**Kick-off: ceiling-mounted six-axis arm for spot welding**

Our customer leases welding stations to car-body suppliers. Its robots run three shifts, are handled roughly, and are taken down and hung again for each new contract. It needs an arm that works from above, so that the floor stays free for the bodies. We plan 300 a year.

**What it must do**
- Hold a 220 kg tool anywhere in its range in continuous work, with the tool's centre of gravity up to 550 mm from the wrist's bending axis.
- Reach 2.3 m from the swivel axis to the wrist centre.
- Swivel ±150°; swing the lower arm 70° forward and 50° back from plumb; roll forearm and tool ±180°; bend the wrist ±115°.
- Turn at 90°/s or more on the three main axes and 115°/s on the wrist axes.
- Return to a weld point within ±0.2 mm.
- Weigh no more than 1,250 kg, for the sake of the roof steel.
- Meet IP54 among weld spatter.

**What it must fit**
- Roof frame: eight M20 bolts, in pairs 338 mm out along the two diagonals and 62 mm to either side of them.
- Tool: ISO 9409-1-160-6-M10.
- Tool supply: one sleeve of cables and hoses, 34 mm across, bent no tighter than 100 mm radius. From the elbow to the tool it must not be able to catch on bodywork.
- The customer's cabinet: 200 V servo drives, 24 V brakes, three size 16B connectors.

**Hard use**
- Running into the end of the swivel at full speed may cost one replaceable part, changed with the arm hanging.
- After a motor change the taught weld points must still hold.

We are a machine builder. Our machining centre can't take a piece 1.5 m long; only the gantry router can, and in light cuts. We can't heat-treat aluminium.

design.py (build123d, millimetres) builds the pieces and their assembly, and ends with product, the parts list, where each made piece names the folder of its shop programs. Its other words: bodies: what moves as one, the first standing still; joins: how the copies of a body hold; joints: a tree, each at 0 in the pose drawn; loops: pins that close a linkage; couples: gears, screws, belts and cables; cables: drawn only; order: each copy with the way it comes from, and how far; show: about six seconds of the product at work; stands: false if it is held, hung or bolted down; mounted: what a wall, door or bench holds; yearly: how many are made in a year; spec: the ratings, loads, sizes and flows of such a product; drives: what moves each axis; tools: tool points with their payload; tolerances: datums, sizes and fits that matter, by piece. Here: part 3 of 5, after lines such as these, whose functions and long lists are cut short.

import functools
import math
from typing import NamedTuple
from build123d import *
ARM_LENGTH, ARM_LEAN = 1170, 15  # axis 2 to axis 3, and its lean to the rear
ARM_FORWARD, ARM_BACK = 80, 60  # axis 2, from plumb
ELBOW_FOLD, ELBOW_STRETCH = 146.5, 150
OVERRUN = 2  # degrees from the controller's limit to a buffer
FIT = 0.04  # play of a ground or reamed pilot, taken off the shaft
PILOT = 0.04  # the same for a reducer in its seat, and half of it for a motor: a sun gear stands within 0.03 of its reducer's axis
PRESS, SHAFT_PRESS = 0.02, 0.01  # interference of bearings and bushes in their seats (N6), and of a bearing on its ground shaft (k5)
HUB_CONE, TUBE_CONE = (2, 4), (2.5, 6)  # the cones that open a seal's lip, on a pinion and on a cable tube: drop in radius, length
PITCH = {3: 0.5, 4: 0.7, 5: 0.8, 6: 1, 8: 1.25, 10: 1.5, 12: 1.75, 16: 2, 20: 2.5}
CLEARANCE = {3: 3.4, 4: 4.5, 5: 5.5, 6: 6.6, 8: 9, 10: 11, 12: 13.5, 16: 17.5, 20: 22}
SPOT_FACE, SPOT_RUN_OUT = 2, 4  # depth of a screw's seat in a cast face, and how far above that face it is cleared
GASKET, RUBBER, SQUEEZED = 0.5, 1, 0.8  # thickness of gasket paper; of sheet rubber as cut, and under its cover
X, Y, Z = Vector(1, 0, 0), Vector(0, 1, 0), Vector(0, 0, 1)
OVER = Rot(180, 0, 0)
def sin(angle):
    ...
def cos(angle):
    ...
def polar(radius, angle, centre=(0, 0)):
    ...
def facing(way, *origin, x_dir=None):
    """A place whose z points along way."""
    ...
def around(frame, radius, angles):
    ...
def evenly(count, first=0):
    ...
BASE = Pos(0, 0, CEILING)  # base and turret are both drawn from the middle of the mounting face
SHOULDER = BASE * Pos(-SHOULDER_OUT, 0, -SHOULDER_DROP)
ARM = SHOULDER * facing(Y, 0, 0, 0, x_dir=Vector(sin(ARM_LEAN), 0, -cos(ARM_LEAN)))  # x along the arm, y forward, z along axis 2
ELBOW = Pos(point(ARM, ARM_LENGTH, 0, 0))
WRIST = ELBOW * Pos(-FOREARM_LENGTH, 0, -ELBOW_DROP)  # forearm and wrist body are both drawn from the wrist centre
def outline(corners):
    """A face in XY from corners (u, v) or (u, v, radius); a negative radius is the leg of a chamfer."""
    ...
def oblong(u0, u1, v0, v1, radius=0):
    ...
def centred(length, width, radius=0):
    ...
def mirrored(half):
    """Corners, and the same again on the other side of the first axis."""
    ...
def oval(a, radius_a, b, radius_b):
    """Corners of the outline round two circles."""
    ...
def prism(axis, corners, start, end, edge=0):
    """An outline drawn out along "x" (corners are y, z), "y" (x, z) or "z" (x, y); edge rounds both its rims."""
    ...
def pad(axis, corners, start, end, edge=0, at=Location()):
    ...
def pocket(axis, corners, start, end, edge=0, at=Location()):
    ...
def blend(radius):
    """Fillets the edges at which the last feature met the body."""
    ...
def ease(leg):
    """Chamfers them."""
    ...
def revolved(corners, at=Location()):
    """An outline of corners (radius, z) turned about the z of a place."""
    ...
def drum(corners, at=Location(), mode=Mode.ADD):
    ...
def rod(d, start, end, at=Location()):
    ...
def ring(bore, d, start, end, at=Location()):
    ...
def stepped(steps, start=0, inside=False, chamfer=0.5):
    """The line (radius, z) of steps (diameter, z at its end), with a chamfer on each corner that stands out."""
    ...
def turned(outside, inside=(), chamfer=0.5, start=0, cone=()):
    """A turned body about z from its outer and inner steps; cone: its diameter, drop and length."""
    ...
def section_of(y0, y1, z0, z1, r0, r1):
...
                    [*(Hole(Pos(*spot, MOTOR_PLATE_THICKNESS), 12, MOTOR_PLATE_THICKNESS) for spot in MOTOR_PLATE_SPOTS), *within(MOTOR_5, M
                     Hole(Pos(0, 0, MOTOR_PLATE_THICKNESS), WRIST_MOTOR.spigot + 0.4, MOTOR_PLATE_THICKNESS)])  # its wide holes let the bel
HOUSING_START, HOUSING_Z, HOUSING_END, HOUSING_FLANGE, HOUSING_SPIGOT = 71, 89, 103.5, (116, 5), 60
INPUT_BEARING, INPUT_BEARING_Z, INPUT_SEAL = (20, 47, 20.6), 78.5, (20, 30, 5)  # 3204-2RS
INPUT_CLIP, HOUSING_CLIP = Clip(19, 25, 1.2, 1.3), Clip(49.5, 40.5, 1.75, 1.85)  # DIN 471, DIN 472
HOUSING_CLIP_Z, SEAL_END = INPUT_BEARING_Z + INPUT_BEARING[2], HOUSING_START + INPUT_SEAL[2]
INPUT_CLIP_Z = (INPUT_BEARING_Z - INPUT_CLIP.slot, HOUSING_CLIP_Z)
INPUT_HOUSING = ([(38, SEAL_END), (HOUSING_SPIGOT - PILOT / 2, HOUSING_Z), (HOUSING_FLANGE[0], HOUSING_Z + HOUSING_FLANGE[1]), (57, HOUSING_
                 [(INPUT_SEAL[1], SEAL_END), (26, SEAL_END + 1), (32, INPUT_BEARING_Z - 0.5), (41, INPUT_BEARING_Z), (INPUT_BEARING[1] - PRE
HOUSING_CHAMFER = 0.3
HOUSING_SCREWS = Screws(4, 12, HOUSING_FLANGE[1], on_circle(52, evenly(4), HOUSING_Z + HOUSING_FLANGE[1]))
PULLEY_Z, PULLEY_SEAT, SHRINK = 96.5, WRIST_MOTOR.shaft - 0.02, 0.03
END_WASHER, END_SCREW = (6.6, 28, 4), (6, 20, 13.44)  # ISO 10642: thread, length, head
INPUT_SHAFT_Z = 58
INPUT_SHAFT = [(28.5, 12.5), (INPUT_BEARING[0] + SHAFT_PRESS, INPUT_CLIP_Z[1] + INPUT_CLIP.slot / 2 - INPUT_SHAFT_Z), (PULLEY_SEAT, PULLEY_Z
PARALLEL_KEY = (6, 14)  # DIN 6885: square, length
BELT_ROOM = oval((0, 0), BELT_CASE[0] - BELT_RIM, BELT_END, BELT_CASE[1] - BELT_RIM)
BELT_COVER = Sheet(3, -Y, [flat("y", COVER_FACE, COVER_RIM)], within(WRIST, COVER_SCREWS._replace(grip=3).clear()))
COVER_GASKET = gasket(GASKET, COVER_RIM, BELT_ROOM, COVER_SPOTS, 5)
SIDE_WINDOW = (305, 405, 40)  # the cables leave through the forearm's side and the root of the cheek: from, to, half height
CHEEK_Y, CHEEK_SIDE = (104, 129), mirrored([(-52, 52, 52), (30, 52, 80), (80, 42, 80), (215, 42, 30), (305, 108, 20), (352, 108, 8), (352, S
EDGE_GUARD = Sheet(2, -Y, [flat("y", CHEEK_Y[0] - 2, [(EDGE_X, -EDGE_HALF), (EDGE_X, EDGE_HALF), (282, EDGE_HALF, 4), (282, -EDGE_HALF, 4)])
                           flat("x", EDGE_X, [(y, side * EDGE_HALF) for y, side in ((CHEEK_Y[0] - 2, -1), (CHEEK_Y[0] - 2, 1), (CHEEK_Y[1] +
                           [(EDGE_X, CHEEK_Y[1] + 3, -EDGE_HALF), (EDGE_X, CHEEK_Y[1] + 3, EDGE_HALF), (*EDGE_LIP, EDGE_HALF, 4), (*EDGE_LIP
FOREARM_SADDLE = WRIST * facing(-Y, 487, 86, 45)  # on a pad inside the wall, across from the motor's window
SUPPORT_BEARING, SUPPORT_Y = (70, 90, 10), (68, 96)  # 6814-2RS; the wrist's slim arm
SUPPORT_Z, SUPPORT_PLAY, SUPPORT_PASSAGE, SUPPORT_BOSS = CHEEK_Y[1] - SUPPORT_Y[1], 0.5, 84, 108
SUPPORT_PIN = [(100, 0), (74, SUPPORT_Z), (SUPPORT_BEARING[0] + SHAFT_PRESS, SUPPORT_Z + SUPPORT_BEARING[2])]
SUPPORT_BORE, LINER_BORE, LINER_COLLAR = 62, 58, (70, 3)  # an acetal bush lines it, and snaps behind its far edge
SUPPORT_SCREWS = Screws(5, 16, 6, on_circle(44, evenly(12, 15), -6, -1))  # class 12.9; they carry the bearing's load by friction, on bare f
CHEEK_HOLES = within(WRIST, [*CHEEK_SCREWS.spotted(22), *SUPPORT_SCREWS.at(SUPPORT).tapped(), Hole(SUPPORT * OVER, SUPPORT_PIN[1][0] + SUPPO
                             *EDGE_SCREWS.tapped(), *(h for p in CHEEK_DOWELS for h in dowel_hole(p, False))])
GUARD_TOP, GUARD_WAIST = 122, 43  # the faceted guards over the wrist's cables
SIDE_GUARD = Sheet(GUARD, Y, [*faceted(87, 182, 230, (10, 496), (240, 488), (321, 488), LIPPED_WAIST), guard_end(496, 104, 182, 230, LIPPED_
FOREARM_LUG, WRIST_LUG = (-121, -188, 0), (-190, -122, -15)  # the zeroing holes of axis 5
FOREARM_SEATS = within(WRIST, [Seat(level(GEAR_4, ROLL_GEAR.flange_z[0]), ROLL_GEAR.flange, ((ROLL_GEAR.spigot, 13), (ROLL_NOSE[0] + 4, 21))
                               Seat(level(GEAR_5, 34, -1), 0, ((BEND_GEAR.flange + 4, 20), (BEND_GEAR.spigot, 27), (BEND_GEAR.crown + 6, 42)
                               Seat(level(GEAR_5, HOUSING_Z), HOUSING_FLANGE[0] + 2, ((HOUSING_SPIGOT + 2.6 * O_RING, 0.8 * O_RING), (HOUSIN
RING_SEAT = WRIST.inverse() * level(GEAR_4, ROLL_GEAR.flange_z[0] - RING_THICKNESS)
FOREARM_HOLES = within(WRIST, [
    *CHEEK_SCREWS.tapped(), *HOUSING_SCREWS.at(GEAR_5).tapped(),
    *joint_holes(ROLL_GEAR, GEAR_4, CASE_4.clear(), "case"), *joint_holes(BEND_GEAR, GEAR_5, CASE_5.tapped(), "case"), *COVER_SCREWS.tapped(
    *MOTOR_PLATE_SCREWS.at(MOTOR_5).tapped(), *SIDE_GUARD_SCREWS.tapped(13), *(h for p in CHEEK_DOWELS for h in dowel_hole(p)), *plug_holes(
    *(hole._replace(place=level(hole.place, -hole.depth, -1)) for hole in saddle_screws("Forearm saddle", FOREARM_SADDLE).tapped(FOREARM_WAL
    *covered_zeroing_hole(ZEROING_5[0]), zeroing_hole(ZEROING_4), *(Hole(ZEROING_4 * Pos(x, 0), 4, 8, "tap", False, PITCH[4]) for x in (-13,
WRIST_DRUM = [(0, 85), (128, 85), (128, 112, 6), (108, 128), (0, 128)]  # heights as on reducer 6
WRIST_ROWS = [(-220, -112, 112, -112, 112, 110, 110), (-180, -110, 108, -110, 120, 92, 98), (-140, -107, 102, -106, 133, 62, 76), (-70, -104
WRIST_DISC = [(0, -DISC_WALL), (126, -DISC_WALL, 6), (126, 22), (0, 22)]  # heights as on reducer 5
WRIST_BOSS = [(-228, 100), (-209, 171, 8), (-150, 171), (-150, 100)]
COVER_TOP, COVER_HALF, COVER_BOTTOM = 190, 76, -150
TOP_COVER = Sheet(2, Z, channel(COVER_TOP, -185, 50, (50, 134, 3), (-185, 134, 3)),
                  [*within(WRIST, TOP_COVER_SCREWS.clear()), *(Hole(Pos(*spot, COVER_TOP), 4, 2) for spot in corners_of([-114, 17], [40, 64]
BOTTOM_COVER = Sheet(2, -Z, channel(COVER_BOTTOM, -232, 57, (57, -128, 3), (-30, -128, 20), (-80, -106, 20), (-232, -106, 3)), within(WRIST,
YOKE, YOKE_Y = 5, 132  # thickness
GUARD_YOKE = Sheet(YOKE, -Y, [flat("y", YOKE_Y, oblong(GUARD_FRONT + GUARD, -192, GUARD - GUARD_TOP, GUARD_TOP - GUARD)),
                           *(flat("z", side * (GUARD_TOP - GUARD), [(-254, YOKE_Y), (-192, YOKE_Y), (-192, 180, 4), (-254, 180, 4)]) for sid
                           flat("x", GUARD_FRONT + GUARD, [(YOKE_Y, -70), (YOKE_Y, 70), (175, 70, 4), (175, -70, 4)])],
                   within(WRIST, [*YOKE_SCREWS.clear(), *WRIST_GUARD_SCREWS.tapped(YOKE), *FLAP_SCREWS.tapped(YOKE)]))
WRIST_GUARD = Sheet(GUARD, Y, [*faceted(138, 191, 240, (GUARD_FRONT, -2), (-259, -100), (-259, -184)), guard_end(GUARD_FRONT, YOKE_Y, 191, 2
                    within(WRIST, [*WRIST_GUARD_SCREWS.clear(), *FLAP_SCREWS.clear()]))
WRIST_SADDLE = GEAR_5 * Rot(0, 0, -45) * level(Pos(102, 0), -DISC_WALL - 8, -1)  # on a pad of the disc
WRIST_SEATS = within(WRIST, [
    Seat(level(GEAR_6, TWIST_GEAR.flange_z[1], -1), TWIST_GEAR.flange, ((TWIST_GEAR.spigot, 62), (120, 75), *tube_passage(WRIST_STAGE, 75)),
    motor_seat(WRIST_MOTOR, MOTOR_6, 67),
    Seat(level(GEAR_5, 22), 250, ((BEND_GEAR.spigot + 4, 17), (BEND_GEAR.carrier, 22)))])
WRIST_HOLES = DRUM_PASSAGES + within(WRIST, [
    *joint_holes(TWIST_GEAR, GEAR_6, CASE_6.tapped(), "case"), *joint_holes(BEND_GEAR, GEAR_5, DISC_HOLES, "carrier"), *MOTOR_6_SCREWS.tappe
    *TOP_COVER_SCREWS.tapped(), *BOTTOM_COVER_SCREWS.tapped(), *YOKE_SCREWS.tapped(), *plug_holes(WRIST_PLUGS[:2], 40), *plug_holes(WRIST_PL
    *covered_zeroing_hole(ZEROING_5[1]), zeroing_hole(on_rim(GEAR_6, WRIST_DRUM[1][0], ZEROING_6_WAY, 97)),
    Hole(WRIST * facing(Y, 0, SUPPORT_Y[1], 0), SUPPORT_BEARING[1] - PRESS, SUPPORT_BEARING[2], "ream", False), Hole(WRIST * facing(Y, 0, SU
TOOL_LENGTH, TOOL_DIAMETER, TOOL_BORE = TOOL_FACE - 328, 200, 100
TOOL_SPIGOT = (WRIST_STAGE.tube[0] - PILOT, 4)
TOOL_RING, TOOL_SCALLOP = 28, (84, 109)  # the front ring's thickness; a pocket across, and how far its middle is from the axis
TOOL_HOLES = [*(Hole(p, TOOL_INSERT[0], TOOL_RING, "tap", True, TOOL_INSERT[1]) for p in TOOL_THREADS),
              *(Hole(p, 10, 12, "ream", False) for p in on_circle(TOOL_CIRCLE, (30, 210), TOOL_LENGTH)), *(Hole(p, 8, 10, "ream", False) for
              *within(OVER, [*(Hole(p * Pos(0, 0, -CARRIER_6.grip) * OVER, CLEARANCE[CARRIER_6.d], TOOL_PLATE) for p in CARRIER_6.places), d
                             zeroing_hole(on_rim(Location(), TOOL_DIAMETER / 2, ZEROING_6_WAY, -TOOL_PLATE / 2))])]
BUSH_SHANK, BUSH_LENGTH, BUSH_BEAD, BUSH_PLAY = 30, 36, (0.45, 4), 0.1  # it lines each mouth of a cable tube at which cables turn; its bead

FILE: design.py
# ================================================================ castings
@functools.cache
def cast_base():
    with BuildPart() as base:
        pad("z", BASE_PLAN, -PLATE, 0)
        for foot in FEET:
            pad("z", FOOT_PAD, -FOOT_HEIGHT, -10, at=foot)
            blend(8)
        add([rod(EYE_BOSS[0], -EYE_BOSS[1] - 1, SPOT_FACE, BASE.inverse() * eye) for eye in EYES])
        drum(BASE_CONE)
        neck, radius = -FRONT_BOX_NECK, SWIVEL_GEAR.flange / 2
        cove = [(radius - 10, neck + 5), (radius + 30, neck + 5), (radius + 30, neck), (radius, neck, FRONT_BOX_FILLET), (radius, neck - 30), (radius - 10, neck - 30)]
        add(revolved(cove) & prism("z", oblong(BASE_FRONT, 0, -FRONT_BOX_HALF, FRONT_BOX_HALF), 2 * neck, 0))
        pad("y", FRONT_BOX, -FRONT_BOX_HALF, FRONT_BOX_HALF)
        pad("z", oblong(BASE_FRONT + 1, -400, -FRONT_BOX_HALF, FRONT_BOX_HALF, 3), -FRONT_LIP, -10)
        pad("z", oblong(150, BASE_REAR, -DUCT_HALF, DUCT_HALF, 4), -DUCT_DEPTH, -10)
        for place, top in zip(SIDE_BOXES, SIDE_BOX_TOPS):
            pad("z", centred(*SIDE_BOX, 6), 0, SIDE_BOX_DEPTH - top, at=place)
            pad("z", oblong(-40, 40, -85, 0) if place.position.Y > 0 else oblong(-40, 40, 0, 85), 0, SIDE_BOX_DEPTH - top, at=place)
        # cored rooms; the cone's wall parts the front box from the robot's own wiring
        drum(BASE_ROOM, mode=Mode.SUBTRACT)
        pocket("x", DUCT_WINDOW, 400, BASE_REAR + 5)
        pocket("x", oblong(12 - DUCT_HALF, DUCT_HALF - 12, 14 - DUCT_DEPTH, -22, 14), 215, 415)
        pocket("x", oblong(-110, 110, -125, -22, 14), 120, 230)
        add(prism("y", FRONT_ROOM, BASE_WALL - FRONT_BOX_HALF, FRONT_BOX_HALF - BASE_WALL) - revolved(BASE_CONE), mode=Mode.SUBTRACT)
        for side in (-1, 1):
            pocket("y", ARCH, side * (FRONT_BOX_HALF - BASE_WALL - 1), side * (FRONT_BOX_HALF + 1))
        for place in SIDE_BOXES:
            pocket("z", BOX_ROOM, -5, 86, at=place)
            add(rod(44, 0, 130, place * facing(Y * -math.copysign(1, place.position.Y), 0, 0, 52)), mode=Mode.SUBTRACT)
        # inside: the boss of the stop pin with its ribs to the duct's walls, and the earth boss
        stop = BASE.inverse() * STOP_1
        drum([(0, -STOP_BOSS[1]), (STOP_BOSS[0] / 2, -STOP_BOSS[1], -6), (STOP_BOSS[0] / 2, -5), (0, -5)], stop)
        pad("z", centred(STOP_RIB[0], 2 * DUCT_HALF - 10), -STOP_RIB[1], -5, at=stop)
        pad("x", oblong(5 - DUCT_HALF, EARTH_BOSS[1] + 11, EARTH_BOSS[2] - 11, EARTH_BOSS[2] + 11, 6), EARTH_BOSS[0] - 22, EARTH_BOSS[0])
    return base.part


def make_base():
    with BuildPart() as base:
        add(cast_base())
        bore(BASE_SEATS)
        drill(BASE_HOLES)
    return base.part


def stop_at(pivot, frame, stop, turn):
    """Where a stop block stands, seen from a link, after its joint has turned about y."""
    return frame.inverse() * pivot * Rot(0, turn, 0) * pivot.inverse() * stop


def fork_nose(pivot):
    """Where the collar of a balancer's pin bears."""
    add(rod(NOSE, FORK[0] - 1, NOSE_Y, pivot))


STOP_REACH = STOP_BLOCK[0] / 2 + BUFFER[0]
FORWARD_LUG = stop_at(SHOULDER, BASE, STOP_2, ARM_FORWARD + ARM_LEAN + OVERRUN)
BACKWARD_LUG = stop_at(SHOULDER, BASE, STOP_2, ARM_LEAN - ARM_BACK - OVERRUN)
FOLD_LUG = stop_at(ELBOW, ELBOW, STOP_3, ARM_LEAN + ARM_FORWARD - ELBOW_FOLD - OVERRUN)
STRETCH_LUG = stop_at(ELBOW, ELBOW, STOP_3, ARM_LEAN + ELBOW_STRETCH - ARM_BACK + OVERRUN)
TURRET_HOLES += [Hole(FORWARD_LUG * Pos(118, -42, 62), 24, 40)]  # for the lifting sling


@functools.cache
def cast_turret():
    shoulder, pivot = BASE.inverse() * GEAR_2, facing(Y, PIVOT[0], 0, PIVOT[1])
    with BuildPart() as turret:
        # shoulder drum; its shroud round the motor is cut on the slant
        drum(SHOULDER_DRUM, shoulder)
        pad("y", BLOCK_SIDE, *BLOCK_Y)
        blend(12)
        drum(SHROUD_ROOM, shoulder, Mode.SUBTRACT)
        pocket("x", SHROUD_CUT, -520, -80)
        add(rod(460, DRUM_END, DRUM_END + 40, shoulder), mode=Mode.SUBTRACT)
        # deck with the hoisting lugs, the nose under the stop dog and the boss over the centre gear
        drum([(0, -DECK), (DECK_RADIUS, -DECK), (DECK_RADIUS, -DECK - DECK_THICKNESS, 5), (TURRET_BOSS + 8, -DECK - DECK_THICKNESS, 14), (TURRET_BOSS - 4, -150 - SWIVEL_STAGE.wall, 8), (0, -150 - SWIVEL_STAGE.wall)])
        pad("z", centred(2 * MOTOR_1_PAD, 2 * MOTOR_1_PAD, 10), GASKET, 135, at=BASE.inverse() * MOTOR_1)
        blend(8)
        for turn in (0, 180):
            pad("z", HOIST_PLAN, -HOIST_DEPTH, -DECK, at=Rot(0, 0, turn))
        pad("z", mirrored([(-200, -200), (-256, -140, 60), (-285, -62, 12), (-320, -48, 8)]), -332, -DECK)
        pad("z", CORNER_PAD, *CORNER_PAD_Z)
        pad("z", oblong(10, 40, -42, 42, 8), HOIST_DEPTH - GUIDE_1[2] - 20, 0, at=BASE.inverse() * TURRET_GUIDE)
        pad("y", RIB_SIDE, *RIB_Y, edge=8)
        pad("y", oblong(95, 135, -742, -660, 6), RIB_Y[0] + 4, RIB_Y[1] - 4)
        # fork of the balancer
        arm = [(-150, -300), (-290, -300, 30), (PIVOT[0] - 32, PIVOT[1] + 27), (PIVOT[0] + 10, PIVOT[1] - 38), (-150, -334)]
        pad("y", arm, -8, FORK[0] - 3)
        pad("y", arm, FORK[1] + 3, FORK[2] - 10)
        pad("y", [(-150, -296), (-292, -296, 30), (-318, -330), (-150, -330)], FORK[0] - 10, FORK[1] + 10)
        add(rod(2 * ROD_EYE + 14, FORK[0], FORK[1], pivot), mode=Mode.SUBTRACT)
        drum([(0, -20), (PIVOT_BOSS, -20, 10), (PIVOT_BOSS, FORK[0], -1), (0, FORK[0])], pivot)
        drum([(0, FORK[1]), (PIVOT_LUG, FORK[1], -2), (PIVOT_LUG, FORK[2], 6), (0, FORK[2])], pivot)
        fork_nose(pivot)
        # lugs that the buffers of axis 2 meet
        pad("z", [(STOP_REACH, -70), (STOP_REACH, 16, 4), (96, 14, 10), (200, -125), (120, -135)], 22, 62, at=FORWARD_LUG)
        pad("z", [(-STOP_REACH, -70), (-STOP_REACH, 16, 4), (-96, 14, 10), (-150, -118), (-100, -110)], 22, 62, at=BACKWARD_LUG)
        for side, lug in ((1, FORWARD_LUG), (-1, BACKWARD_LUG)):  # beside the arm's foot they are as wide as the buffer
            pad("z", [(side * STOP_REACH, -30, 4), (side * STOP_REACH, 16, 4), (side * 96, 14, 10), (side * 112, -30, 4)], 6, 24, at=lug)
        # cored rooms
        drum([(0, 6), (MAIN_GEAR.spigot / 2 + 5, 6), (MAIN_GEAR.spigot / 2 + 9, 48, -4), (167, 48, -4), (167, DRUM_END + 5), (0, DRUM_END + 5)], shoulder, Mode.SUBTRACT)
        pocket("y", BLOCK_ROOM, BLOCK_Y[0] - 5, -135)
        pocket("y", BLOCK_CORE, -226, 26)
        pocket("y", FORK_CORE, 20, PIN_Y[0])
        drum([(0, NEEDLE_BOSS[1]), (*NEEDLE_BOSS, -2), (NEEDLE_BOSS[0] + 1, 32, -5), (66, 32, -5), (66, 128, -7), (HUB / 2 + 4, 128), (HUB / 2 + 4, 146, -2), (0, 146)], BASE.inverse() * MOTOR_1, Mode.SUBTRACT)
        add(rod(70, 0, 80, facing(-X, -70, -205, -436)), mode=Mode.SUBTRACT)
        pocket("y", [(-380, -345), (-300, -345, 12), (-300, -400, 20), (-380, -408)], -88, -20, edge=11)
        add([rod(PIN_RECESS, 0, 30, BASE.inverse() * ROD_PIN), rod(PORT_2_WELL[0], 0, PORT_2_WELL[1] + 1, BASE.inverse() * TURRET_PLUGS[2])], mode=Mode.SUBTRACT)
        for start, end in DECK_RECESSES:
            arc = [(start, 8), ((2 * start + end) / 3, 200), ((start + 2 * end) / 3, 200), (end, 8)]
            pocket("z", [(*polar(r, a), corner) for r, way in zip(DECK_RECESS, (1, -1)) for a, corner in arc[::way]], -DECK - DECK_RECESS[2], -DECK + 5)
    return turret.part


def make_turret():
    with BuildPart() as turret:
        add(cast_turret())
        bore(TURRET_SEATS)
        drill(TURRET_HOLES)
    return turret.part


@functools.cache
def cast_lower_arm():
    head, pivot = Pos(ARM_LENGTH, 0), Pos(*BARREL_PIVOT)
    pads = [*(prism("z", oblong(x - 11, x + 11, y - 42, y + 42, 10), z, z + 17) for x, y, z in INNER_PADS), *(prism("z", oblong(x - 14, x + 14, y - 42, y + 42, 12), 247, PAD_FACE) for x, y in OUTER_PADS)]
    with BuildPart() as arm:
        pad("z", ARM_PLAN, 60, ARM_OUTER)
        pocket("y", ARM_STEP, -330, 330)
        for side, radius in zip((-1, 1), ARM_CORNERS):
            fillet([edge for edge in edges() if (edge @ 0.5).Y * side > 0 and abs((edge % 0.5).X) > 0.5], radius)
        pocket("z", MOUTH, 40, 270)
        blend(8)
        drum([(0, ARM_HEAD[1]), (ARM_HEAD[0], ARM_HEAD[1]), (ARM_HEAD[0], ARM_HEAD[2], -3), (0, ARM_HEAD[2])], head)
        blend(20)
        drum([(0, HEAD_FLOOR), (HEAD_RECESS - 4, HEAD_FLOOR, -6), (HEAD_RECESS + 4, 270), (0, 270)], head, Mode.SUBTRACT)
        ease(3)
        # pads for guides and the user's fittings, the cored room, and the windows with their eased outer edges
        add(pads)
        ease(2.5)
        add(flowing(ARM_ROOM_ROWS, ARM_WALL, sag=1, bevel=0.75) - [rod(2 * ARM_HEAD[0] - 6, 0, 270, head), *pads[:len(INNER_PADS)]], mode=Mode.SUBTRACT)
        pocket("z", *ARM_THROAT)
        add([prism("z", *window) for window in ARM_WINDOWS], mode=Mode.SUBTRACT)
        chamfer([edge for edge in edges(Select.NEW) if round((edge @ 0.5).Z) in (ARM_INNER, ARM_OUTER)], 2.5)
        # the foot with its web and rib, and the sunk bosses for the balancer's pin
        foot = revolved([(0, ARM_FOOT[1]), (ARM_FOOT[0], ARM_FOOT[1]), (ARM_FOOT[0], ARM_FOOT[2], -8), (0, ARM_FOOT[2])])
        add([foot + prism("z", FOOT_WEB, 74, ARM_FOOT[2] - 3, 10), prism("z", oblong(-20, 64, -62, 62, 30), 92, 124).moved(pivot)])
        pad("y", *FOOT_RIB, edge=4)
        pocket("z", PIVOT_RECESS, 60, 110, at=pivot)
        near = revolved([(0, 98), (PIVOT_BOSS - 5, 98, -8), (PIVOT_BOSS - 5, FORK[0]), (NOSE / 2, FORK[0]), (NOSE / 2, NOSE_Y), (0, NOSE_Y)], pivot)
        add([near, revolved([(0, FORK[1]), (PIVOT_BOSS, FORK[1]), (PIVOT_BOSS, 214), (58, 226), (58, 250), (0, 250)], pivot)])
        add(rod(PIN_RECESS, PIN_Y[1], 270, pivot), mode=Mode.SUBTRACT)
        # studs, the ear, and pads for the stops
        add([*(revolved([(0, z), (11, z, -2), (15, 141), (0, 141)], Pos(x, y)) for x, y, z in ARM_STUDS),
             *(revolved([(0, 0), (11, 0, -2), (13, SHORT_STUD), (0, SHORT_STUD)], Pos(*stud)) for stud in SHORT_STUDS),
             prism("y", oblong(ARM_EAR[0] - 11, ARM_EAR[0] + 11, ARM_EAR[2], ARM_EAR[2] + 70, 10), ARM_EAR[1], ARM_EAR[1] + 28)])
        add([*(prism("z", oblong(-42, 42, -26, 26, 8), -height, 0).moved(ARM.inverse() * stop) for stop, height in ((STOP_2, 22), (STOP_3, 44))), prism("z", centred(68, 52, 8), -24, 0).moved(SPARE_STOP)])
    return arm.part


def make_lower_arm():
    with BuildPart() as arm:
        add(cast_lower_arm())
        bore(ARM_SEATS)
        drill(ARM_HOLES)
    return arm.part


@functools.cache
def cast_elbow():
    roll, motor = ELBOW.inverse() * GEAR_4, (ELBOW.inverse() * MOTOR_4).position
    with BuildPart() as elbow:
        drum(ELBOW_DRUM, facing(Y, 0, 0, 0))
        pad("y", oblong(-MOTOR_3_PAD - 6, MOTOR_3_PAD, -MOTOR_3_PAD, MOTOR_3_PAD, 14), 10 + GASKET, 40)
        blend(8)
        pad("y", [(-150, 146), (-22, 172, 6), (-72, 80), (-150, -50)], 13, 52)
        radius, half, face = USER_PAD
        pad("y", [(*polar(radius + side * half, a), r) for side in (-1, 1) for a, r in ((3, 5), (14, 120), (27, 120), (38, 5))[::side]], face, 50)
        pad("y", ELBOW_BOX, *ELBOW_BOX_Y)
        drum(ROLL_DRUM, roll)
        pad("y", ELBOW_WEB, *ELBOW_WEB_Y, edge=5)
        # lobe over the pinion of axis 4, with the ear for the motor's guard
        pad("z", [(-240, -60), (-240, -152, 20), (-194, -194, 12), (motor.X, -194), (motor.X, -60)], -258, -91)
        blend(8)
        pad("x", [(-100, -130), (-228, -130, 8), (-228, -286, 10), (-196, -321, 10), (-100, -321)], GUARD_EAR, motor.X)
        pad("z", oblong(-230, -167, -42, 42, 8), KEEL, -330)
        blend(8)
        for x in (-246, -205):
            pad("z", oblong(x - 10, x + 10, -112, -84, 5), -338, -290)
        # lugs that the buffers of axis 3 meet; the rear one is the lifting lug
        pad("z", [(STOP_REACH, -18, 4), (STOP_REACH, 70), (150, 120), (125, -18, 10)], 12, 43, at=FOLD_LUG)
        pad("z", [(-STOP_REACH, -14, 4), (-STOP_REACH, 70), (-150, 135), (-165, 20, 30), (-125, -14, 20)], 106 - ELBOW_WEB_Y[1], 98 - ELBOW_WEB_Y[0], at=STRETCH_LUG)
        # cored rooms: the connection box, and three bays for grease between the carrier's screws
        for angle in CRANKS:
            pocket("z", mirrored([polar(70, 34), (*polar(134, 30), 10), (*polar(136, 10), 100)]), 122, 145, at=roll * Rot(0, 0, angle))
        pocket("x", oblong(-156, -80, -238, -110, 14), -217, -198)
        pocket("y", ELBOW_BOX_ROOM, ELBOW_BOX_Y[0] - 5, ELBOW_BOX_Y[1] - 14)
    return elbow.part


def make_elbow_housing():
    with BuildPart() as elbow:
        add(cast_elbow())
        bore(ELBOW_SEATS)
        drill(ELBOW_HOLES)
    return elbow.part


@functools.cache
def cast_forearm():
    bend, roll, motor = (WRIST.inverse() * frame for frame in (GEAR_5, GEAR_4, MOTOR_5))
    flange, along = ROLL_GEAR.flange_z[0], facing(X, 0, 0, 0)
    with BuildPart() as forearm:
        add(flowing(FOREARM_ROWS, step=30))
        pad("y", oval((BELT_END[0] - 8, BELT_END[1]), BELT_CASE[1] - 2, BELT_END, BELT_CASE[1] - 2), -182, -40)
        blend(20)
        pad("x", section_of(*FOREARM_ROWS[0][1:]), 0, FOREARM_ROWS[0][0])
        drum([(r, x, *more) for x, r, *more in FOREARM_NECK], along)
        pocket("z", FORK_WINDOW, -140, 140)
        blend(10)
        drum([(0, flange - RING_THICKNESS - SPOT_FACE), (150, flange - RING_THICKNESS - SPOT_FACE), (150, flange), (0, flange)], roll)
        drum(CHEEK_RING, bend)
        pad("y", oval((0, 0), BELT_CASE[0] + 12, BELT_END, BELT_CASE[1] + 2), -188, -128, edge=16)
        pad("y", oval((0, 0), BELT_CASE[0], BELT_END, BELT_CASE[1]), BELT_FACE, -150)
        pad("y", oblong(FOREARM_LUG[0] - 13, FOREARM_LUG[0] + 21, -26, 26, 5), FOREARM_LUG[1], -132)
        # land for the support cheek, and ears for the side guard
        pad("y", oblong(312, 354, -108, 108, 8), 80, CHEEK_Y[0])
        for side in (-1, 1):
            pad("z", [(358, 88), (486, 88), (486, 178, 6), (358, 178, 6)], side * (GUARD_TOP - GUARD - 13), side * (GUARD_TOP - GUARD))
        # cored rooms: the neck, the belt case, and the openings for the motor and the cables
        pocket("x", *FOREARM_THROAT)
        add(flowing(FOREARM_ROOM_ROWS, FOREARM_WALL, sag=1, bevel=0.7), mode=Mode.SUBTRACT)
        drum([(r, x) for x, r in NECK_ROOM], along, Mode.SUBTRACT)
        add(rod(220, flange - RING_THICKNESS - 14, flange + 5, roll), mode=Mode.SUBTRACT)
        belt_room = prism("y", BELT_ROOM, BELT_FACE - 5, BELT_FLOOR + MOTOR_LAND_HEIGHT)
        add(belt_room - rod(GREASE_WALL[0], 70, GREASE_WALL[1], bend) - prism("z", oblong(MOTOR_LAND, 150, -100, 100), -10, -GASKET).moved(motor), mode=Mode.SUBTRACT)
        add(rod(HOUSING_FLANGE[0] + 2, 80, HOUSING_Z, bend))
        pocket("z", MOTOR_WINDOW, -60, 5, at=motor)
        pocket("y", oblong(SIDE_WINDOW[0] - 20, SIDE_WINDOW[1], -SIDE_WINDOW[2], SIDE_WINDOW[2], 16), 60, 120)
        pad("z", centred(24, 62, 6), -8, 0, at=WRIST.inverse() * FOREARM_SADDLE)
    return forearm.part

def make_forearm():
    with BuildPart() as forearm:
        add(cast_forearm())
        bore(FOREARM_SEATS)
        add(ring(RING_BACK, ROLL_GEAR.flange + 2, -SPOT_FACE - 1, 0, RING_SEAT), mode=Mode.SUBTRACT)
        drill(FOREARM_HOLES)
    return forearm.part


@functools.cache
def cast_wrist():
    twist, bend, back = WRIST.inverse() * GEAR_6, WRIST.inverse() * GEAR_5, (WRIST.inverse() * MOTOR_6).position.X
    with BuildPart() as wrist:
        add(flowing(WRIST_ROWS, step=20))
        pocket("z", oblong(back, 20, -SUPPORT_Y[0], 120), -140, 140)
        drum(WRIST_DRUM, twist)
        blend(12)
        pad("y", WRIST_BOSS, -44, 44, edge=6)
        blend(5)
        pad("x", oblong(-COVER_HALF + 4, COVER_HALF - 4, 50, COVER_TOP - 2, 8), -183, back)
        pad("z", oblong(-218, back - 3, -44, 44, 8), COVER_BOTTOM + 2, -95)
        pocket("z", oblong(-208, back - 13, -19, 19, 8), COVER_BOTTOM, -120)
        # the disc on the reducer of axis 5, and the slim arm to the support bearing
        drum(WRIST_DISC, bend)
        pad("z", centred(22, 56, 6), -10, 0, at=WRIST.inverse() * WRIST_SADDLE)
        pad("y", oval((0, 0), 45, (-120, 0), 54), *SUPPORT_Y)
        add(rod(SUPPORT_BOSS, *SUPPORT_Y, facing(Y, 0, 0, 0)))
        pad("y", oblong(-236, -200, -34, 34, 8), 100, YOKE_Y)
        pad("y", oblong(-215, -168, -40, 42, 10), WRIST_LUG[1], -90)
    return wrist.part


def make_wrist_body():
    with BuildPart() as wrist:
        add(cast_wrist())
        bore(WRIST_SEATS)
        drill(WRIST_HOLES)
    return wrist.part


# ================================================================ turned and milled pieces
def keyway(motor, start, end):
    pocket("z", oblong(0, motor.key[1], -motor.key[0] / 2, motor.key[0] / 2), start, end)


def key_relief(motor):
    """Diameter of the groove at the end of a pinion's keyway, and from where to where it lies."""
    return 2 * (motor.key[1] + KEY_RELIEF[0]), SHAFT_SEAT - KEY_RELIEF[1], SHAFT_SEAT


def make_pinion(pinion):
    with BuildPart() as gear:
        turned(pinion.steps, cone=(HUB, *HUB_CONE))
        bore([Seat(OVER, 0, ((pinion.motor.shaft, SHAFT_SEAT),))])
        add(rod(*key_relief(pinion.motor)), mode=Mode.SUBTRACT)
        drill(end_screw(pinion).sunk(pinion.sink))
        cut_teeth(pinion.module, pinion.count, pinion.steps[-2][1], pinion.steps[-1][1] + 1)
        keyway(pinion.motor, -1, SHAFT_SEAT - 1)
    return gear.part


def make_swivel_pinion():
    return make_pinion(PINION_1)


def make_shoulder_input_gear():
    return make_pinion(PINION_2)


def make_elbow_input_gear():
    return make_pinion(PINION_3)


def make_wrist_pinion():
    return make_pinion(PINION_4)


def centre_gear_steps(gear, stage):
    """Outside and inside of a double centre gear, from the end of its sun gear."""
    z, outer = stage.sun_z[0], stage.bearing[1]
    return ([(gear.module * (gear.sun + 2), stage.sun_z[1] - z), (gear.module * (gear.sun - 2.5) - 0.75, stage.wheel_z[0] - z), (stage.module * (stage.wheel + 2), stage.wheel_z[1] - z), (stage.hub[0], stage.hub[1] - z)],
            [(stage.tube[1] + 2, stage.bearing_z - z - 1), (outer - 7, stage.bearing_z - z), (outer - PRESS, stage.hub[1] - z)], stage.clip_z - z)


def make_centre_gear(gear, stage):
    outside, inside, groove = centre_gear_steps(gear, stage)
    with BuildPart() as wheel:
        turned(outside, inside)
        add(stage.clip.room(groove), mode=Mode.SUBTRACT)
        cut_teeth(gear.module, gear.sun, -1, outside[0][1])
        cut_teeth(stage.module, stage.wheel, outside[1][1], outside[2][1])
    return wheel.part


def make_swivel_centre_gear():
    return make_centre_gear(SWIVEL_GEAR, SWIVEL_STAGE)


def make_wrist_centre_gear():
    return make_centre_gear(ROLL_GEAR, WRIST_STAGE)


def tube_steps(stage):
    z, (flange, body, passage, end) = TUBE_RECESS - TUBE_FLANGE, stage.tube
    return [(flange - 1, TUBE_FLANGE), (body - FIT, stage.bearing_z - z), (stage.bearing[0] + SHAFT_PRESS, end - z)], [(passage, end - z)]


TUBE_END = Pos(0, 0, TUBE_RECESS - TUBE_FLANGE)


def bead_grooves(stage):
    """Where the beads of the wear bushes snap into a tube, at its flange and at its far end: diameter, from, to."""
    d, tip = stage.tube[2] + 1.6, stage.tube[3] - TUBE_END.position.Z - BUSH_SHANK
    return (d, BUSH_SHANK - BUSH_BEAD[1] - 0.2, BUSH_SHANK + 0.8), (d, tip - 0.8, tip + BUSH_BEAD[1] + 0.2)


def make_tube(stage, screws):
    with BuildPart() as tube:
        turned(*tube_steps(stage), cone=(stage.bearing[0] + SHAFT_PRESS, *TUBE_CONE))
        add([*(rod(*groove) for groove in bead_grooves(stage)), stage.tube_clip.room(stage.clip_z, TUBE_END.inverse())], mode=Mode.SUBTRACT)
        drill(within(TUBE_END, screws.clear()))
    return tube.part


def make_swivel_tube():
    return make_tube(SWIVEL_STAGE, TUBE_1)


def make_wrist_tube():
    return make_tube(WRIST_STAGE, TUBE_46)


def bush_steps(passage, bore, shank, collar, length):
    return [(passage + 2 * BUSH_BEAD[0], BUSH_BEAD[1]), (passage - BUSH_PLAY, shank), (collar, length)], [(bore, length)]


SWIVEL_BUSH, WRIST_BUSH = (bush_steps(stage.tube[2], stage.tube[2] - 8, BUSH_SHANK, stage.bearing[0], BUSH_LENGTH) for stage in (SWIVEL_STAGE, WRIST_STAGE))
LINER_SHANK = SUPPORT_SCREWS.grip + SUPPORT_PIN[-1][1] + BUSH_BEAD[1] + 0.2
LINER = bush_steps(SUPPORT_BORE, LINER_BORE, LINER_SHANK, LINER_COLLAR[0], LINER_SHANK + LINER_COLLAR[1])


def make_bush(steps):
    with BuildPart() as bush:
        turned(*steps, chamfer=1)
    return bush.part


def make_swivel_wear_bush():
    return make_bush(SWIVEL_BUSH)


def make_wrist_wear_bush():
    return make_bush(WRIST_BUSH)


def make_support_liner():
    return make_bush(LINER)


PIN_LENGTH = PIN_Y[1] - PIN_Y[0] + PIN_FLANGE[1]
PIN_STEPS = [(PIN - FIT / 2, PIN_SHOULDER - PIN_Y[0]), (PIN_TRACK - FIT / 2, PIN_Y[1] - PIN_Y[0]), (PIN_FLANGE[0], PIN_LENGTH)]
PIN_TIP, PIN_HEAD = Pos(0, 0, PIN_Y[0] - PIN_Y[1]), Pos(0, 0, PIN_LENGTH)
PIN_HOLES = [*within(PIN_TIP, PIN_SCREWS.clear()), Hole(PIN_HEAD, NIPPLE[0], NIPPLE[2] + 4, "tap", False, NIPPLE[1]), Hole(PIN_HEAD, 6, PIN_LENGTH + PIN_Y[0] - GREASE_Y + 3, through=False),
             Hole(on_rim(Location(), PIN_TRACK / 2, 0, GREASE_Y - PIN_Y[0]), GREASE_WAY, PIN_TRACK / 2 - 1)]


def make_balancer_pin():
    with BuildPart() as pin:
        turned(PIN_STEPS, chamfer=1)
        drill(PIN_HOLES)
    return pin.part


STOP_PIN_STEPS = [(STOP_PIN - FIT, 0), STOP_PIN_FLANGE, (STOP_PIN, STOP_PIN_TIP)]


def make_stop_pin():
    with BuildPart() as pin:
        turned(STOP_PIN_STEPS, chamfer=1, start=-STOP_PIN_SEAT)
        add(STOP_CLIP.room(STOP_CLIP_Z), mode=Mode.SUBTRACT)
        drill(STOP_PIN_SCREWS.clear())
    return pin.part


SUPPORT_INSIDE = [(SUPPORT_BORE, SUPPORT_PIN[-1][1])]


def make_support_pin():
    with BuildPart() as pin:
        turned(SUPPORT_PIN, SUPPORT_INSIDE, start=-SUPPORT_SCREWS.grip)
        drill(SUPPORT_SCREWS.clear())
    return pin.part


def make_input_housing():
    with BuildPart() as housing:
        turned(*INPUT_HOUSING, HOUSING_CHAMFER, HOUSING_START)
        add(HOUSING_CLIP.room(HOUSING_CLIP_Z), mode=Mode.SUBTRACT)
        drill(HOUSING_SCREWS.clear())
    return housing.part


PULLEY_FLOOR = PULLEY_LENGTH - PULLEY_CUP[1]
PULLEY_HUB = PULLEY_FLOOR + PULLEY_NOSE[1]
KEY_SEAT = facing(X, INPUT_BEARING[0] / 2 - 3.5, 0, PULLEY_Z + PULLEY_LENGTH - PULLEY_HUB / 2 - INPUT_SHAFT_Z, x_dir=Z)
INPUT_THREAD = Hole(Pos(0, 0, INPUT_SHAFT[-1][1]), END_SCREW[0], END_SCREW[1] + 1, "tap", False, PITCH[END_SCREW[0]])


def key_outline(width, length):
    return centred(length, width, width / 2)


def make_input_shaft():
    with BuildPart() as shaft:
        turned(INPUT_SHAFT)
        add([INPUT_CLIP.room(z - INPUT_SHAFT_Z) for z in INPUT_CLIP_Z], mode=Mode.SUBTRACT)
        cut_teeth(BEND_GEAR.module, BEND_GEAR.sun, -1, INPUT_SHAFT[0][1])
        pocket("z", key_outline(*PARALLEL_KEY), 0, 6, at=KEY_SEAT)
        drill([INPUT_THREAD])
    return shaft.part


def pulley_rim():
    """Corners of the toothed rim: each groove has a round bottom and flared flanks, and each tooth rounded tips."""
    half, floor = 180 / PULLEY_TEETH, PULLEY / 2 - GROOVE_DEPTH
    foot = GROOVE_BOTTOM * math.tan(math.radians(45 - GROOVE_FLANK / 2))
    flank = (PULLEY / 2 - floor * cos(half) - foot * sin(half)) / cos(half - GROOVE_FLANK)
    groove = mirrored([(*polar(flank, -GROOVE_FLANK, (floor, -foot)), GROOVE_TIP), (floor, -foot, GROOVE_BOTTOM)])
    return [(u * cos(a) - v * sin(a), u * sin(a) + v * cos(a), r) for a in evenly(PULLEY_TEETH) for u, v, r in groove]


PULLEY_BORE = PULLEY_SEAT - SHRINK


def make_pulley():
    with BuildPart() as pulley:
        turned([PULLEY_FLANGE])
        pad("z", pulley_rim(), PULLEY_FLANGE[1], PULLEY_LENGTH)
        add([rod(PULLEY_CUP[0], PULLEY_HUB, PULLEY_LENGTH), ring(PULLEY_NOSE[0], PULLEY_CUP[0], PULLEY_FLOOR, PULLEY_HUB)], mode=Mode.SUBTRACT)
        drum([(0, 0), *stepped([(PULLEY_BORE, PULLEY_HUB)], inside=True), (0, PULLEY_HUB)], mode=Mode.SUBTRACT)
        keyway(WRIST_MOTOR, -1, PULLEY_LENGTH)
    return pulley.part


TOOL_STEPS = ([(TOOL_SPIGOT[0], 0), (TOOL_DIAMETER, TOOL_LENGTH)], [(TOOL_BORE, TOOL_LENGTH)])


def make_tool_flange():
    with BuildPart() as flange:
        turned(*TOOL_STEPS, chamfer=1, start=-TOOL_SPIGOT[1])
        add([rod(TOOL_SCALLOP[0], TOOL_PLATE, TOOL_LENGTH - TOOL_RING, Pos(*polar(TOOL_SCALLOP[1], a))) for a in evenly(6)], mode=Mode.SUBTRACT)
        drill(TOOL_HOLES)
    return flange.part


def make_support_cheek():
    with BuildPart() as cheek:
        pad("y", CHEEK_SIDE, *CHEEK_Y)
        drill(CHEEK_HOLES)
    return cheek.part


STOP_BLOCK_HOLES = [*STOP_SCREWS.sunk(STOP_BLOCK[2] - STOP_SCREWS.grip), *BUFFER_SCREWS.tapped(), *stop_dowel_holes(Location(), STOP_DOWELS, False)]


def make_stop_block():
    with BuildPart() as block:
        pad("z", oblong(-STOP_BLOCK[0] / 2, STOP_BLOCK[0] / 2, -STOP_BLOCK[1] / 2, STOP_BLOCK[1] / 2, 3), 0, STOP_BLOCK[2])
        drill(STOP_BLOCK_HOLES)
    return block.part


DOG_PLAN = mirrored([(*polar(DOG_ARC[1] / cos(DOG_ARC[2] / 4), 180 + DOG_ARC[2] / 4), DOG_ARC[1] - 10), (*polar(DOG_ARC[1] / cos(DOG_ARC[2] / 4), 180 + 3 * DOG_ARC[2] / 4), DOG_ARC[1] - 60),
                     (*polar(DOG_ARC[1], 180 + DOG_ARC[2]), 4), (-DOG_ARC[0], -DOG_ARC[0] * sin(DOG_ARC[2]) / cos(DOG_ARC[2]), 4)])
DOG_RAMP, DOG_DRAFT = (54, 15), 1.5  # the wedge rises towards its middle: half its length, rise
DOG_TOOTH = 20
DOG_HOLES = within(DOG, DOG_SCREWS.sunk(DOG_PLATE - DOG_SCREWS.grip)) + stop_dowel_holes(Location(), DOG_DOWELS, False)


def cast_stop_dog(stock=0):
    """stock: on the seating face."""
    with BuildPart() as dog:
        extrude(outline(DOG_PLAN).moved(Pos(0, 0, DOG_PLATE)), DOG_PLATE + stock, -Z, taper=-DOG_DRAFT)
        foot, root = (outline(oblong(inset + 4 - DOG_ARC[1], -inset - DOG_ARC[0], -half, half, 4)).moved(Pos(0, 0, DOG_PLATE + z)) for inset, half, z in ((2, DOG_RAMP[0], 0), (3, DOG_TOOTH, DOG_RAMP[1])))
        loft([foot, root], ruled=True)
        extrude(root, DECK - DOG_DEPTH - DOG_PLATE - DOG_RAMP[1], Z, taper=DOG_DRAFT)
    return dog.part


def make_stop_dog():
    with BuildPart() as dog:
        add(cast_stop_dog())
        drill(DOG_HOLES)
    return dog.part


def make_junction_box():
    with BuildPart() as box:
        pad("z", END_RIM, 0, JUNCTION_SIZE[2])
        pocket("z", JUNCTION_ROOM, -1, JUNCTION_SIZE[2] + 1)
        pocket("z", JUNCTION_WINDOW, -JUNCTION_WALL - 1, 1, at=JUNCTION_TOP)
        drill(JUNCTION_HOLES)
    return box.part


def make_backup_board():
    with BuildPart() as board:
        pad("z", oblong(-BOARD[0] / 2, BOARD[0] / 2, -BOARD[1] / 2, BOARD[1] / 2), 0, BOARD[2])
        drill([Hole(Pos(*spot, BOARD[2]), 3.2, BOARD[2]) for spot in BOARD_HOLES])
    return board.part


# ================================================================ sheet pieces
MOTOR_GASKET = Sheet(GASKET, Z, [flat("z", GASKET, oblong(-MAIN_MOTOR.side / 2, MAIN_MOTOR.side / 2, -MAIN_MOTOR.side / 2, MAIN_MOTOR.side / 2, 10))],
                     [Hole(Pos(0, 0, GASKET), 116, GASKET), *(Hole(p, CLEARANCE[12], GASKET) for p in on_circle(MAIN_MOTOR.circle / 2, evenly(4, 45), GASKET))])


def make_sheet(sheet):
    with BuildPart() as piece:
        fold(sheet)
    return piece.part


def make_front_lid():
    return make_sheet(FRONT_LID)


def make_connector_plate():
    return make_sheet(CONNECTOR_PLATE)


def make_box_lid():
    return make_sheet(BOX_LID)


def make_fitting_plate():
    return make_sheet(FITTING_PLATE)


def make_harness_guide():
    return make_sheet(GUIDE)


def make_encoder_guard():
    return make_sheet(ENCODER_GUARD)


def make_motor_gasket():
    return make_sheet(MOTOR_GASKET)


def make_connector_gasket():
    return make_sheet(CONNECTOR_GASKET)


def make_box_gasket():
    return make_sheet(BOX_GASKET)


def make_gland_plate_gasket():
    return make_sheet(GLAND_GASKET)


def make_junction_end_gasket():
    return make_sheet(END_GASKET)


def make_junction_lid_gasket():
    return make_sheet(JUNCTION_LID_GASKET)


def make_motor_plate_gasket():
    return make_sheet(MOTOR_PLATE_GASKET)


def make_belt_cover_gasket():
    return make_sheet(COVER_GASKET)


def make_saddle_bracket():
    return make_sheet(SADDLE_BRACKET)


def make_junction_lid():
    return make_sheet(JUNCTION_LID)


def make_edge_guard():
    return make_sheet(EDGE_GUARD)

def make_gland_plate():
    return make_sheet(GLAND_PLATE)


def make_motor_guard():
    return make_sheet(MOTOR_GUARD)


def make_junction_end_plate():
    return make_sheet(JUNCTION_END)


def make_box_shelf():
    return make_sheet(BOX_SHELF)


def make_elbow_bracket():
    return make_sheet(ELBOW_BRACKET)


def make_motor_plate():
    return make_sheet(MOTOR_PLATE)


def make_belt_cover():
    return make_sheet(BELT_COVER)


def make_side_guard():
    return make_sheet(SIDE_GUARD)


def make_top_cover():
    return make_sheet(TOP_COVER)


def make_bottom_cover():
    return make_sheet(BOTTOM_COVER)


def make_guard_yoke():
    return make_sheet(GUARD_YOKE)


def make_wrist_guard():
    return make_sheet(WRIST_GUARD)


def make_zeroing_cover():
    return make_sheet(ZEROING_COVER)


# ================================================================ bought units
def make_stator(motor):
    half, waist, cavity = motor.side / 2, motor.waist / 2, 0.62 * motor.side
    quarter = [(half, -waist, 3), (half, waist, 3), (waist + 4, waist, 2), (waist, waist + 4, 2)]
    with BuildPart() as stator:
        pad("z", oblong(-half, half, -half, half, 10), -motor.flange, 0)
        pad("z", [(u * cos(a) - v * sin(a), u * sin(a) + v * cos(a), r) for a in evenly(4) for u, v, r in quarter], -motor.body, -motor.flange)
        drum([(0, 0), (motor.spigot / 2 - PILOT / 4, 0), (motor.spigot / 2 - PILOT / 4, 3.5), (motor.spigot / 2 - 0.6, 4), (0, 4)])
        add(rod(30, -40 if motor is MAIN_MOTOR else -24, 0, power_socket(motor)))
        add([rod(motor.shaft + 0.1, -motor.body, 4), rod(cavity, -0.62 * motor.body, -motor.flange - 6), rod(cavity, 10 - motor.body, -0.68 * motor.body)], mode=Mode.SUBTRACT)
        drill(motor_screws(motor, Location(), 0).clear() + (ENCODER_GUARD_SCREWS.tapped() if motor is MAIN_MOTOR else []))
    return stator.part


def power_socket(motor):
    """The mouth of the socket for a motor's power and brake leads."""
    return facing(Y, motor.side / 2 + 12, 20, -120) if motor is MAIN_MOTOR else facing(-Z, 49, 20, -motor.body - 22)


def encoder_socket(motor):
    return Rot(0, 0, 45 if motor is MAIN_MOTOR else -90) * facing(X, motor.encoder[1] / 2 + 12, 0, 11 - motor.length)


def make_rotor(motor):
    cavity = 0.62 * motor.side
    with BuildPart() as rotor:
        turned([(motor.shaft - 0.02, -0.62 * motor.body + 0.05), (cavity - 2, -motor.flange - 6.05), (motor.shaft - 0.02, SHAFT_LENGTH)], start=-motor.body - 18)
        pad("z", oblong(0, motor.key[1] - 0.3, 0.01 - motor.key[0] / 2, motor.key[0] / 2 - 0.01), *KEY_SPAN)
        drill(shaft_thread(motor))
    return rotor.part


def shaft_thread(motor):
    return [Hole(Pos(0, 0, SHAFT_LENGTH), motor.end_screw, 24, "tap", False, PITCH[motor.end_screw])]


def make_brake(motor):
    with BuildPart() as brake:
        add(ring(motor.shaft + 0.4, 0.62 * motor.side, 10 - motor.body, -0.68 * motor.body - 2))
    return brake.part


def make_encoder(motor):
    foot, cap = (d / 2 for d in motor.encoder)
    with BuildPart() as encoder:
        drum([(0, -motor.length), (cap, -motor.length, 3), (cap, -motor.body - 16), (foot, -motor.body - 16, 2), (foot, -motor.body), (motor.shaft / 2 + 0.3, -motor.body),
              (motor.shaft / 2 + 0.3, -motor.body - 20), (0, -motor.body - 20)])
        add(rod(14, -18, 0, encoder_socket(motor)))
    return encoder.part


class Race(NamedTuple):
    """The inside of a reducer: radii of the bearings' seats on the carrier and in the case, the two bearings, the two discs, the crankshafts' diameter."""
    radius: float
    seat: float
    bearings: list
    discs: list
    crank: int


def race(gear):
    (outside, width), low = gear.main_bearing or (gear.carrier, round(0.16 * gear.top)), gear.nose + 10
    bearings = [(low, low + width), (gear.top - 0.5 - width, gear.top - 0.5)]
    start, end = bearings[0][1] + 3, bearings[1][0] - 3
    return Race(round(0.45 * gear.carrier), outside / 2 + 0.05, bearings, [(start, (start + end - 1) / 2), ((start + end + 1) / 2, end)], round(0.3 * gear.module * gear.planet))


def post_outline(gear, grow=0):
    inner, outer = gear.bore / 2 + 8 - grow, race(gear).radius - 6 + grow
    return [polar(inner, -26 - grow), polar(outer, -26 - grow), polar(outer, -9), polar(outer, 9), polar(outer, 26 + grow), polar(inner, 26 + grow), polar(inner + 1, 0)]


CASE_HOLES = {SWIVEL_GEAR: CASE_1.sunk(SCALLOP[1], SCALLOP[0]), MAIN_GEAR: CASE_23.clear(), ROLL_GEAR: CASE_4.tapped(), BEND_GEAR: CASE_5.clear(), TWIST_GEAR: CASE_6.clear()}
for hollow_gear, port in CASE_PORTS.items():
    CASE_HOLES[hollow_gear] += plug_holes([port], hollow_gear.flange / 2 - race(hollow_gear).seat)
CARRIER_HOLES = {SWIVEL_GEAR: CARRIER_1.tapped(27) + TUBE_1.tapped(), MAIN_GEAR: CARRIER_3._replace(places=[level(Pos(*polar(*spot)), -HEAD_WALL, -1) for spot in MAIN_HOLES]).tapped(),
                 ROLL_GEAR: CARRIER_4.tapped(17) + TUBE_46.tapped(), BEND_GEAR: CARRIER_5._replace(places=on_circle(BEND_CIRCLE, BEND_HOLES, -DISC_WALL, -1)).tapped(),
                 TWIST_GEAR: CARRIER_6.tapped() + TUBE_46.tapped()}
LIP, SEAL_GRIP = 1.2, 0.15  # how far a seal's lip is pressed back by its shaft, and its rubber case by its seat


def face_groove(bore, z):
    """The groove of an O-ring in the face at height z: it squeezes the cord by a fifth, and is three quarters full."""
    add(ring(bore - 0.6, bore + 4.6, z - 0.8 * O_RING, z + 0.8 * O_RING), mode=Mode.SUBTRACT)


def seal_seat(gear):
    return max(gear.carrier + 14, 2 * race(gear).seat)


def make_case(gear):
    inside, (f0, f1), spigot, seat = race(gear), gear.flange_z, gear.spigot / 2 - PILOT / 2, race(gear).seat
    with BuildPart() as case:
        drum([(seat, gear.nose), (spigot - 1, gear.nose), (spigot, gear.nose + 1), (spigot, f0), (gear.flange / 2, f0), (gear.flange / 2, f1),
              *([(spigot, f1), (spigot, gear.top - 1), (spigot - 1, gear.top)] if gear.top > f1 + 1 else [(spigot, f1), (spigot, gear.top)]), (seat, gear.top),
              (seat, inside.bearings[1][0]), (inside.radius + 2, inside.bearings[1][0]), (inside.radius + 2, inside.bearings[0][1]), (seat, inside.bearings[0][1])])
        if gear is not TWIST_GEAR:
            add(rod(seal_seat(gear), gear.nose, gear.nose + 8), mode=Mode.SUBTRACT)
        if gear is ROLL_GEAR:
            add(ring(ROLL_NOSE[0], gear.flange, gear.nose, ROLL_NOSE[1]), mode=Mode.SUBTRACT)
        if gear in CASE_PORTS:
            port, gallery = CASE_PORTS[gear].position, (gear.nose + 8, inside.bearings[0][0])
            add([rod(2 * seat + PLUG_WAY + 1, *gallery), rod(PLUG_WAY, gallery[0], port.Z + PLUG_WAY, Pos(Vector(port.X, port.Y).normalized() * seat))], mode=Mode.SUBTRACT)
        face_groove(gear.spigot + 4, gear.flange_z[gear.mate])
        drill([*CASE_HOLES[gear], diamond_hole(gear, "case", False)])
    return case.part


def make_carrier(gear):
    inside, outer, crown, passage = race(gear), gear.carrier / 2 - PILOT / 2, gear.crown / 2 - PILOT / 2, gear.bore / 2
    low, high, cranks = inside.bearings[0][0] - 0.03, inside.bearings[1][1] + 0.03, around(Location(), gear.orbit, CRANKS)
    with BuildPart() as carrier:
        drum([(passage, 0), (outer - 1, 0), (outer, 1), (outer, low), (inside.radius, low), (inside.radius, inside.discs[0][0]), (passage, inside.discs[0][0])])
        drum([(passage, inside.discs[1][1]), (inside.radius, inside.discs[1][1]), (inside.radius, high), (outer, high), (outer, gear.top + 1),
              *([(crown, gear.top + 1)] if crown != outer else []), (crown, gear.length - 1), (crown - 1, gear.length), (passage, gear.length)])
        for angle in POSTS:
            pad("z", post_outline(gear), inside.discs[0][0], inside.discs[1][1], at=Rot(0, 0, angle))
        add([rod(gear.module * (gear.planet + 2) + 3, gear.top + 0.5, gear.length, p) for p in cranks], mode=Mode.SUBTRACT)
        add([rod(inside.crank + 0.06, inside.discs[0][0] - 10, gear.length, p) for p in cranks], mode=Mode.SUBTRACT)
        add(rod(gear.module * (gear.sun + 2) + 12, gear.top - 4, gear.length), mode=Mode.SUBTRACT)
        if gear.bore > 50:
            add(rod((SWIVEL_STAGE if gear is SWIVEL_GEAR else WRIST_STAGE).tube[0], 0, TUBE_RECESS), mode=Mode.SUBTRACT)
            face_groove(gear.bore + 4, TUBE_RECESS)
        if gear in CARRIER_RINGS:
            face_groove(*CARRIER_RINGS[gear])
        drill([*CARRIER_HOLES[gear], diamond_hole(gear, "carrier", False)])
    return carrier.part


def make_main_bearing(gear):
    inside = race(gear)
    with BuildPart() as bearing:
        add(ring(2 * inside.radius + 0.06, 2 * inside.seat, 0, inside.bearings[0][1] - inside.bearings[0][0]))
    return bearing.part


def make_disc(gear):
    inside = race(gear)
    with BuildPart() as disc:
        add(ring(gear.bore + 4, 2 * inside.radius + 3, 0, inside.discs[0][1] - inside.discs[0][0]))
        for angle in POSTS:
            pocket("z", post_outline(gear, 1), -1, 60, at=Rot(0, 0, angle))
        add([rod(inside.crank + 6.1, -1, 60, p) for p in around(Location(), gear.orbit, CRANKS)], mode=Mode.SUBTRACT)
    return disc.part


def make_crankshaft(gear):
    inside = race(gear)
    with BuildPart() as crank:
        turned([(inside.crank, inside.discs[0][0] + 0.05), (inside.crank + 6, inside.discs[1][1] - 0.05), (inside.crank, gear.top + 2)], chamfer=0, start=inside.discs[0][0] - 9)
        add(teeth(gear.module, gear.planet, gear.top + 1, gear.top + 1 + gear.width))
    return crank.part


def make_output_seal(gear):
    with BuildPart() as seal:
        add(ring(gear.carrier - 2 * LIP, 210, 5, gear.nose) if gear is TWIST_GEAR else ring(gear.carrier - 2 * LIP, seal_seat(gear), gear.nose, gear.nose + 8))
    return seal.part


def make_o_ring(bore):
    with BuildPart() as o_ring:
        Torus((bore + O_RING) / 2, O_RING / 2)
    return o_ring.part


def make_washer(bore, d, thickness):
    with BuildPart() as washer:
        add(ring(bore, d, 0, thickness))
    return washer.part


def make_needle_bearing():
    with BuildPart() as bearing:
        add(ring(HUB + FIT, NEEDLE_BEARING[0], 0, NEEDLE_BEARING[1]))
    return bearing.part


def make_earth_nut():
    with BuildPart() as nut:
        pad("z", [polar(EARTH_NUT[0] / 2 / cos(30), a) for a in evenly(6)], 0, EARTH_NUT[1])
        add(rod(EARTH_SCREW.d, 0, EARTH_NUT[1]), mode=Mode.SUBTRACT)
    return nut.part


def make_lip_seal(shaft, d, width):
    with BuildPart() as seal:
        drum([(shaft / 2 - LIP, 0), (d / 2 + SEAL_GRIP, 0), (d / 2 + SEAL_GRIP, width), (d / 2 - 2, width), (d / 2 - 2, 2), (shaft / 2 + 2, 2), (shaft / 2 + 2, width - 1), (shaft / 2 - LIP, width - 1)])
    return seal.part


def make_bearing_ring(size, outer):
    shaft, d, width = size
    split = shaft + round(0.32 * (d - shaft), 1)
    with BuildPart() as bearing:
        add(ring(split + 0.06, d, 0, width) if outer else ring(shaft, split, 0, width))
    return bearing.part


def make_circlip(size):
    with BuildPart() as clip:
        add(ring(*sorted((size.edge, size.groove)), 0, size.thickness))
        pocket("z", oblong(0, 100, -size.groove / 12, size.groove / 12), -1, 6)
    return clip.part


EYE_AXIS = facing(X, 0, 0, 0)


def bore_eye():
    """The seats of a bearing, its circlip and two seals in an eye of the balancer."""
    half, seat = EYE_WIDTH / 2, EYE_BEARING[2] / 2
    add([rod(EYE_BEARING[1] - PRESS, -seat, half, EYE_AXIS), rod(70, -half, 0, EYE_AXIS), rod(EYE_SEAL[1], -half, EYE_SEAL[2] - half, EYE_AXIS), EYE_CLIP.room(seat, EYE_AXIS)], mode=Mode.SUBTRACT)


def make_barrel():
    with BuildPart() as barrel:
        drum([(0, 62), (BARREL[0] / 2, 62, 12), (BARREL[0] / 2, BARREL[1], 5), (0, BARREL[1])])
        pad("x", [(-BARREL_EYE, -BARREL_EYE, BARREL_EYE), (BARREL_EYE, -BARREL_EYE, BARREL_EYE), (BARREL_EYE, 25, 40), (34, 70), (-34, 70), (-BARREL_EYE, 25, 40)], -EYE_WIDTH / 2, EYE_WIDTH / 2)
        add([rod(BARREL_BORE[0], *BARREL_BORE[1:]), rod(BARREL_BORE[0], 80, BARREL_BORE[1] - 12), rod(PISTON_ROD + 0.1, BARREL_BORE[2], BARREL[1])], mode=Mode.SUBTRACT)
        bore_eye()
    return barrel.part


def make_piston_rod():
    with BuildPart() as piston:
        turned([(BARREL_BORE[0] - 0.1, PISTON[1]), (PISTON_ROD, BALANCER_LENGTH - EYE_FOOT), (ROD_THREAD[0], BALANCER_LENGTH - EYE_FOOT + ROD_THREAD[2])], start=PISTON[0])
    return piston.part


EYE_HOLES = [Hole(level(Location(), -EYE_FOOT, -1), ROD_THREAD[0], ROD_THREAD[2] + 6, "tap", False, ROD_THREAD[1])]


def make_rod_eye():
    radius = ROD_EYE
    with BuildPart() as eye:
        pad("x", [(-radius, radius, radius), (radius, radius, radius), (radius, -35, 50), (38, -EYE_FOOT, 4), (-38, -EYE_FOOT, 4), (-radius, -35, 50)], -EYE_WIDTH / 2, EYE_WIDTH / 2)
        bore_eye()
        drill(EYE_HOLES)
    return eye.part


def make_nipple():
    with BuildPart() as nipple:
        drum([(1, -NIPPLE[2]), (NIPPLE[0] / 2, -NIPPLE[2]), (NIPPLE[0] / 2, 3), (2.3, 3), (2.3, 6), (3.25, 7.5), (2.3, 10), (1, 10)])
        pad("z", [polar(4.5 / cos(30), a) for a in evenly(6)], 0, 3)
    return nipple.part


def saddle_section(name, wall, foot=0):
    """The arch round a saddle's bore."""
    half, top = SADDLES[name] / 2 + wall, saddle_height(name) + SADDLES[name] / 2 + wall
    return [(half, foot), (half, top, half), (-half, top, half), (-half, foot)]


def make_saddle(name):
    (t, width), ear = SADDLE_BAND, SADDLES[name] / 2 + SADDLE_EAR[1]
    right, *arch, left = saddle_section(name, SADDLE_LINER + t, t)
    with BuildPart() as saddle:
        pad("x", [(-ear, 0), (ear, 0), (ear, t), (*right, t), *arch, (*left, t), (-ear, t)], -width / 2, width / 2)
        pocket("x", saddle_section(name, SADDLE_LINER, -1), -width, width)
        drill(saddle_screws(name).clear())
    return saddle.part
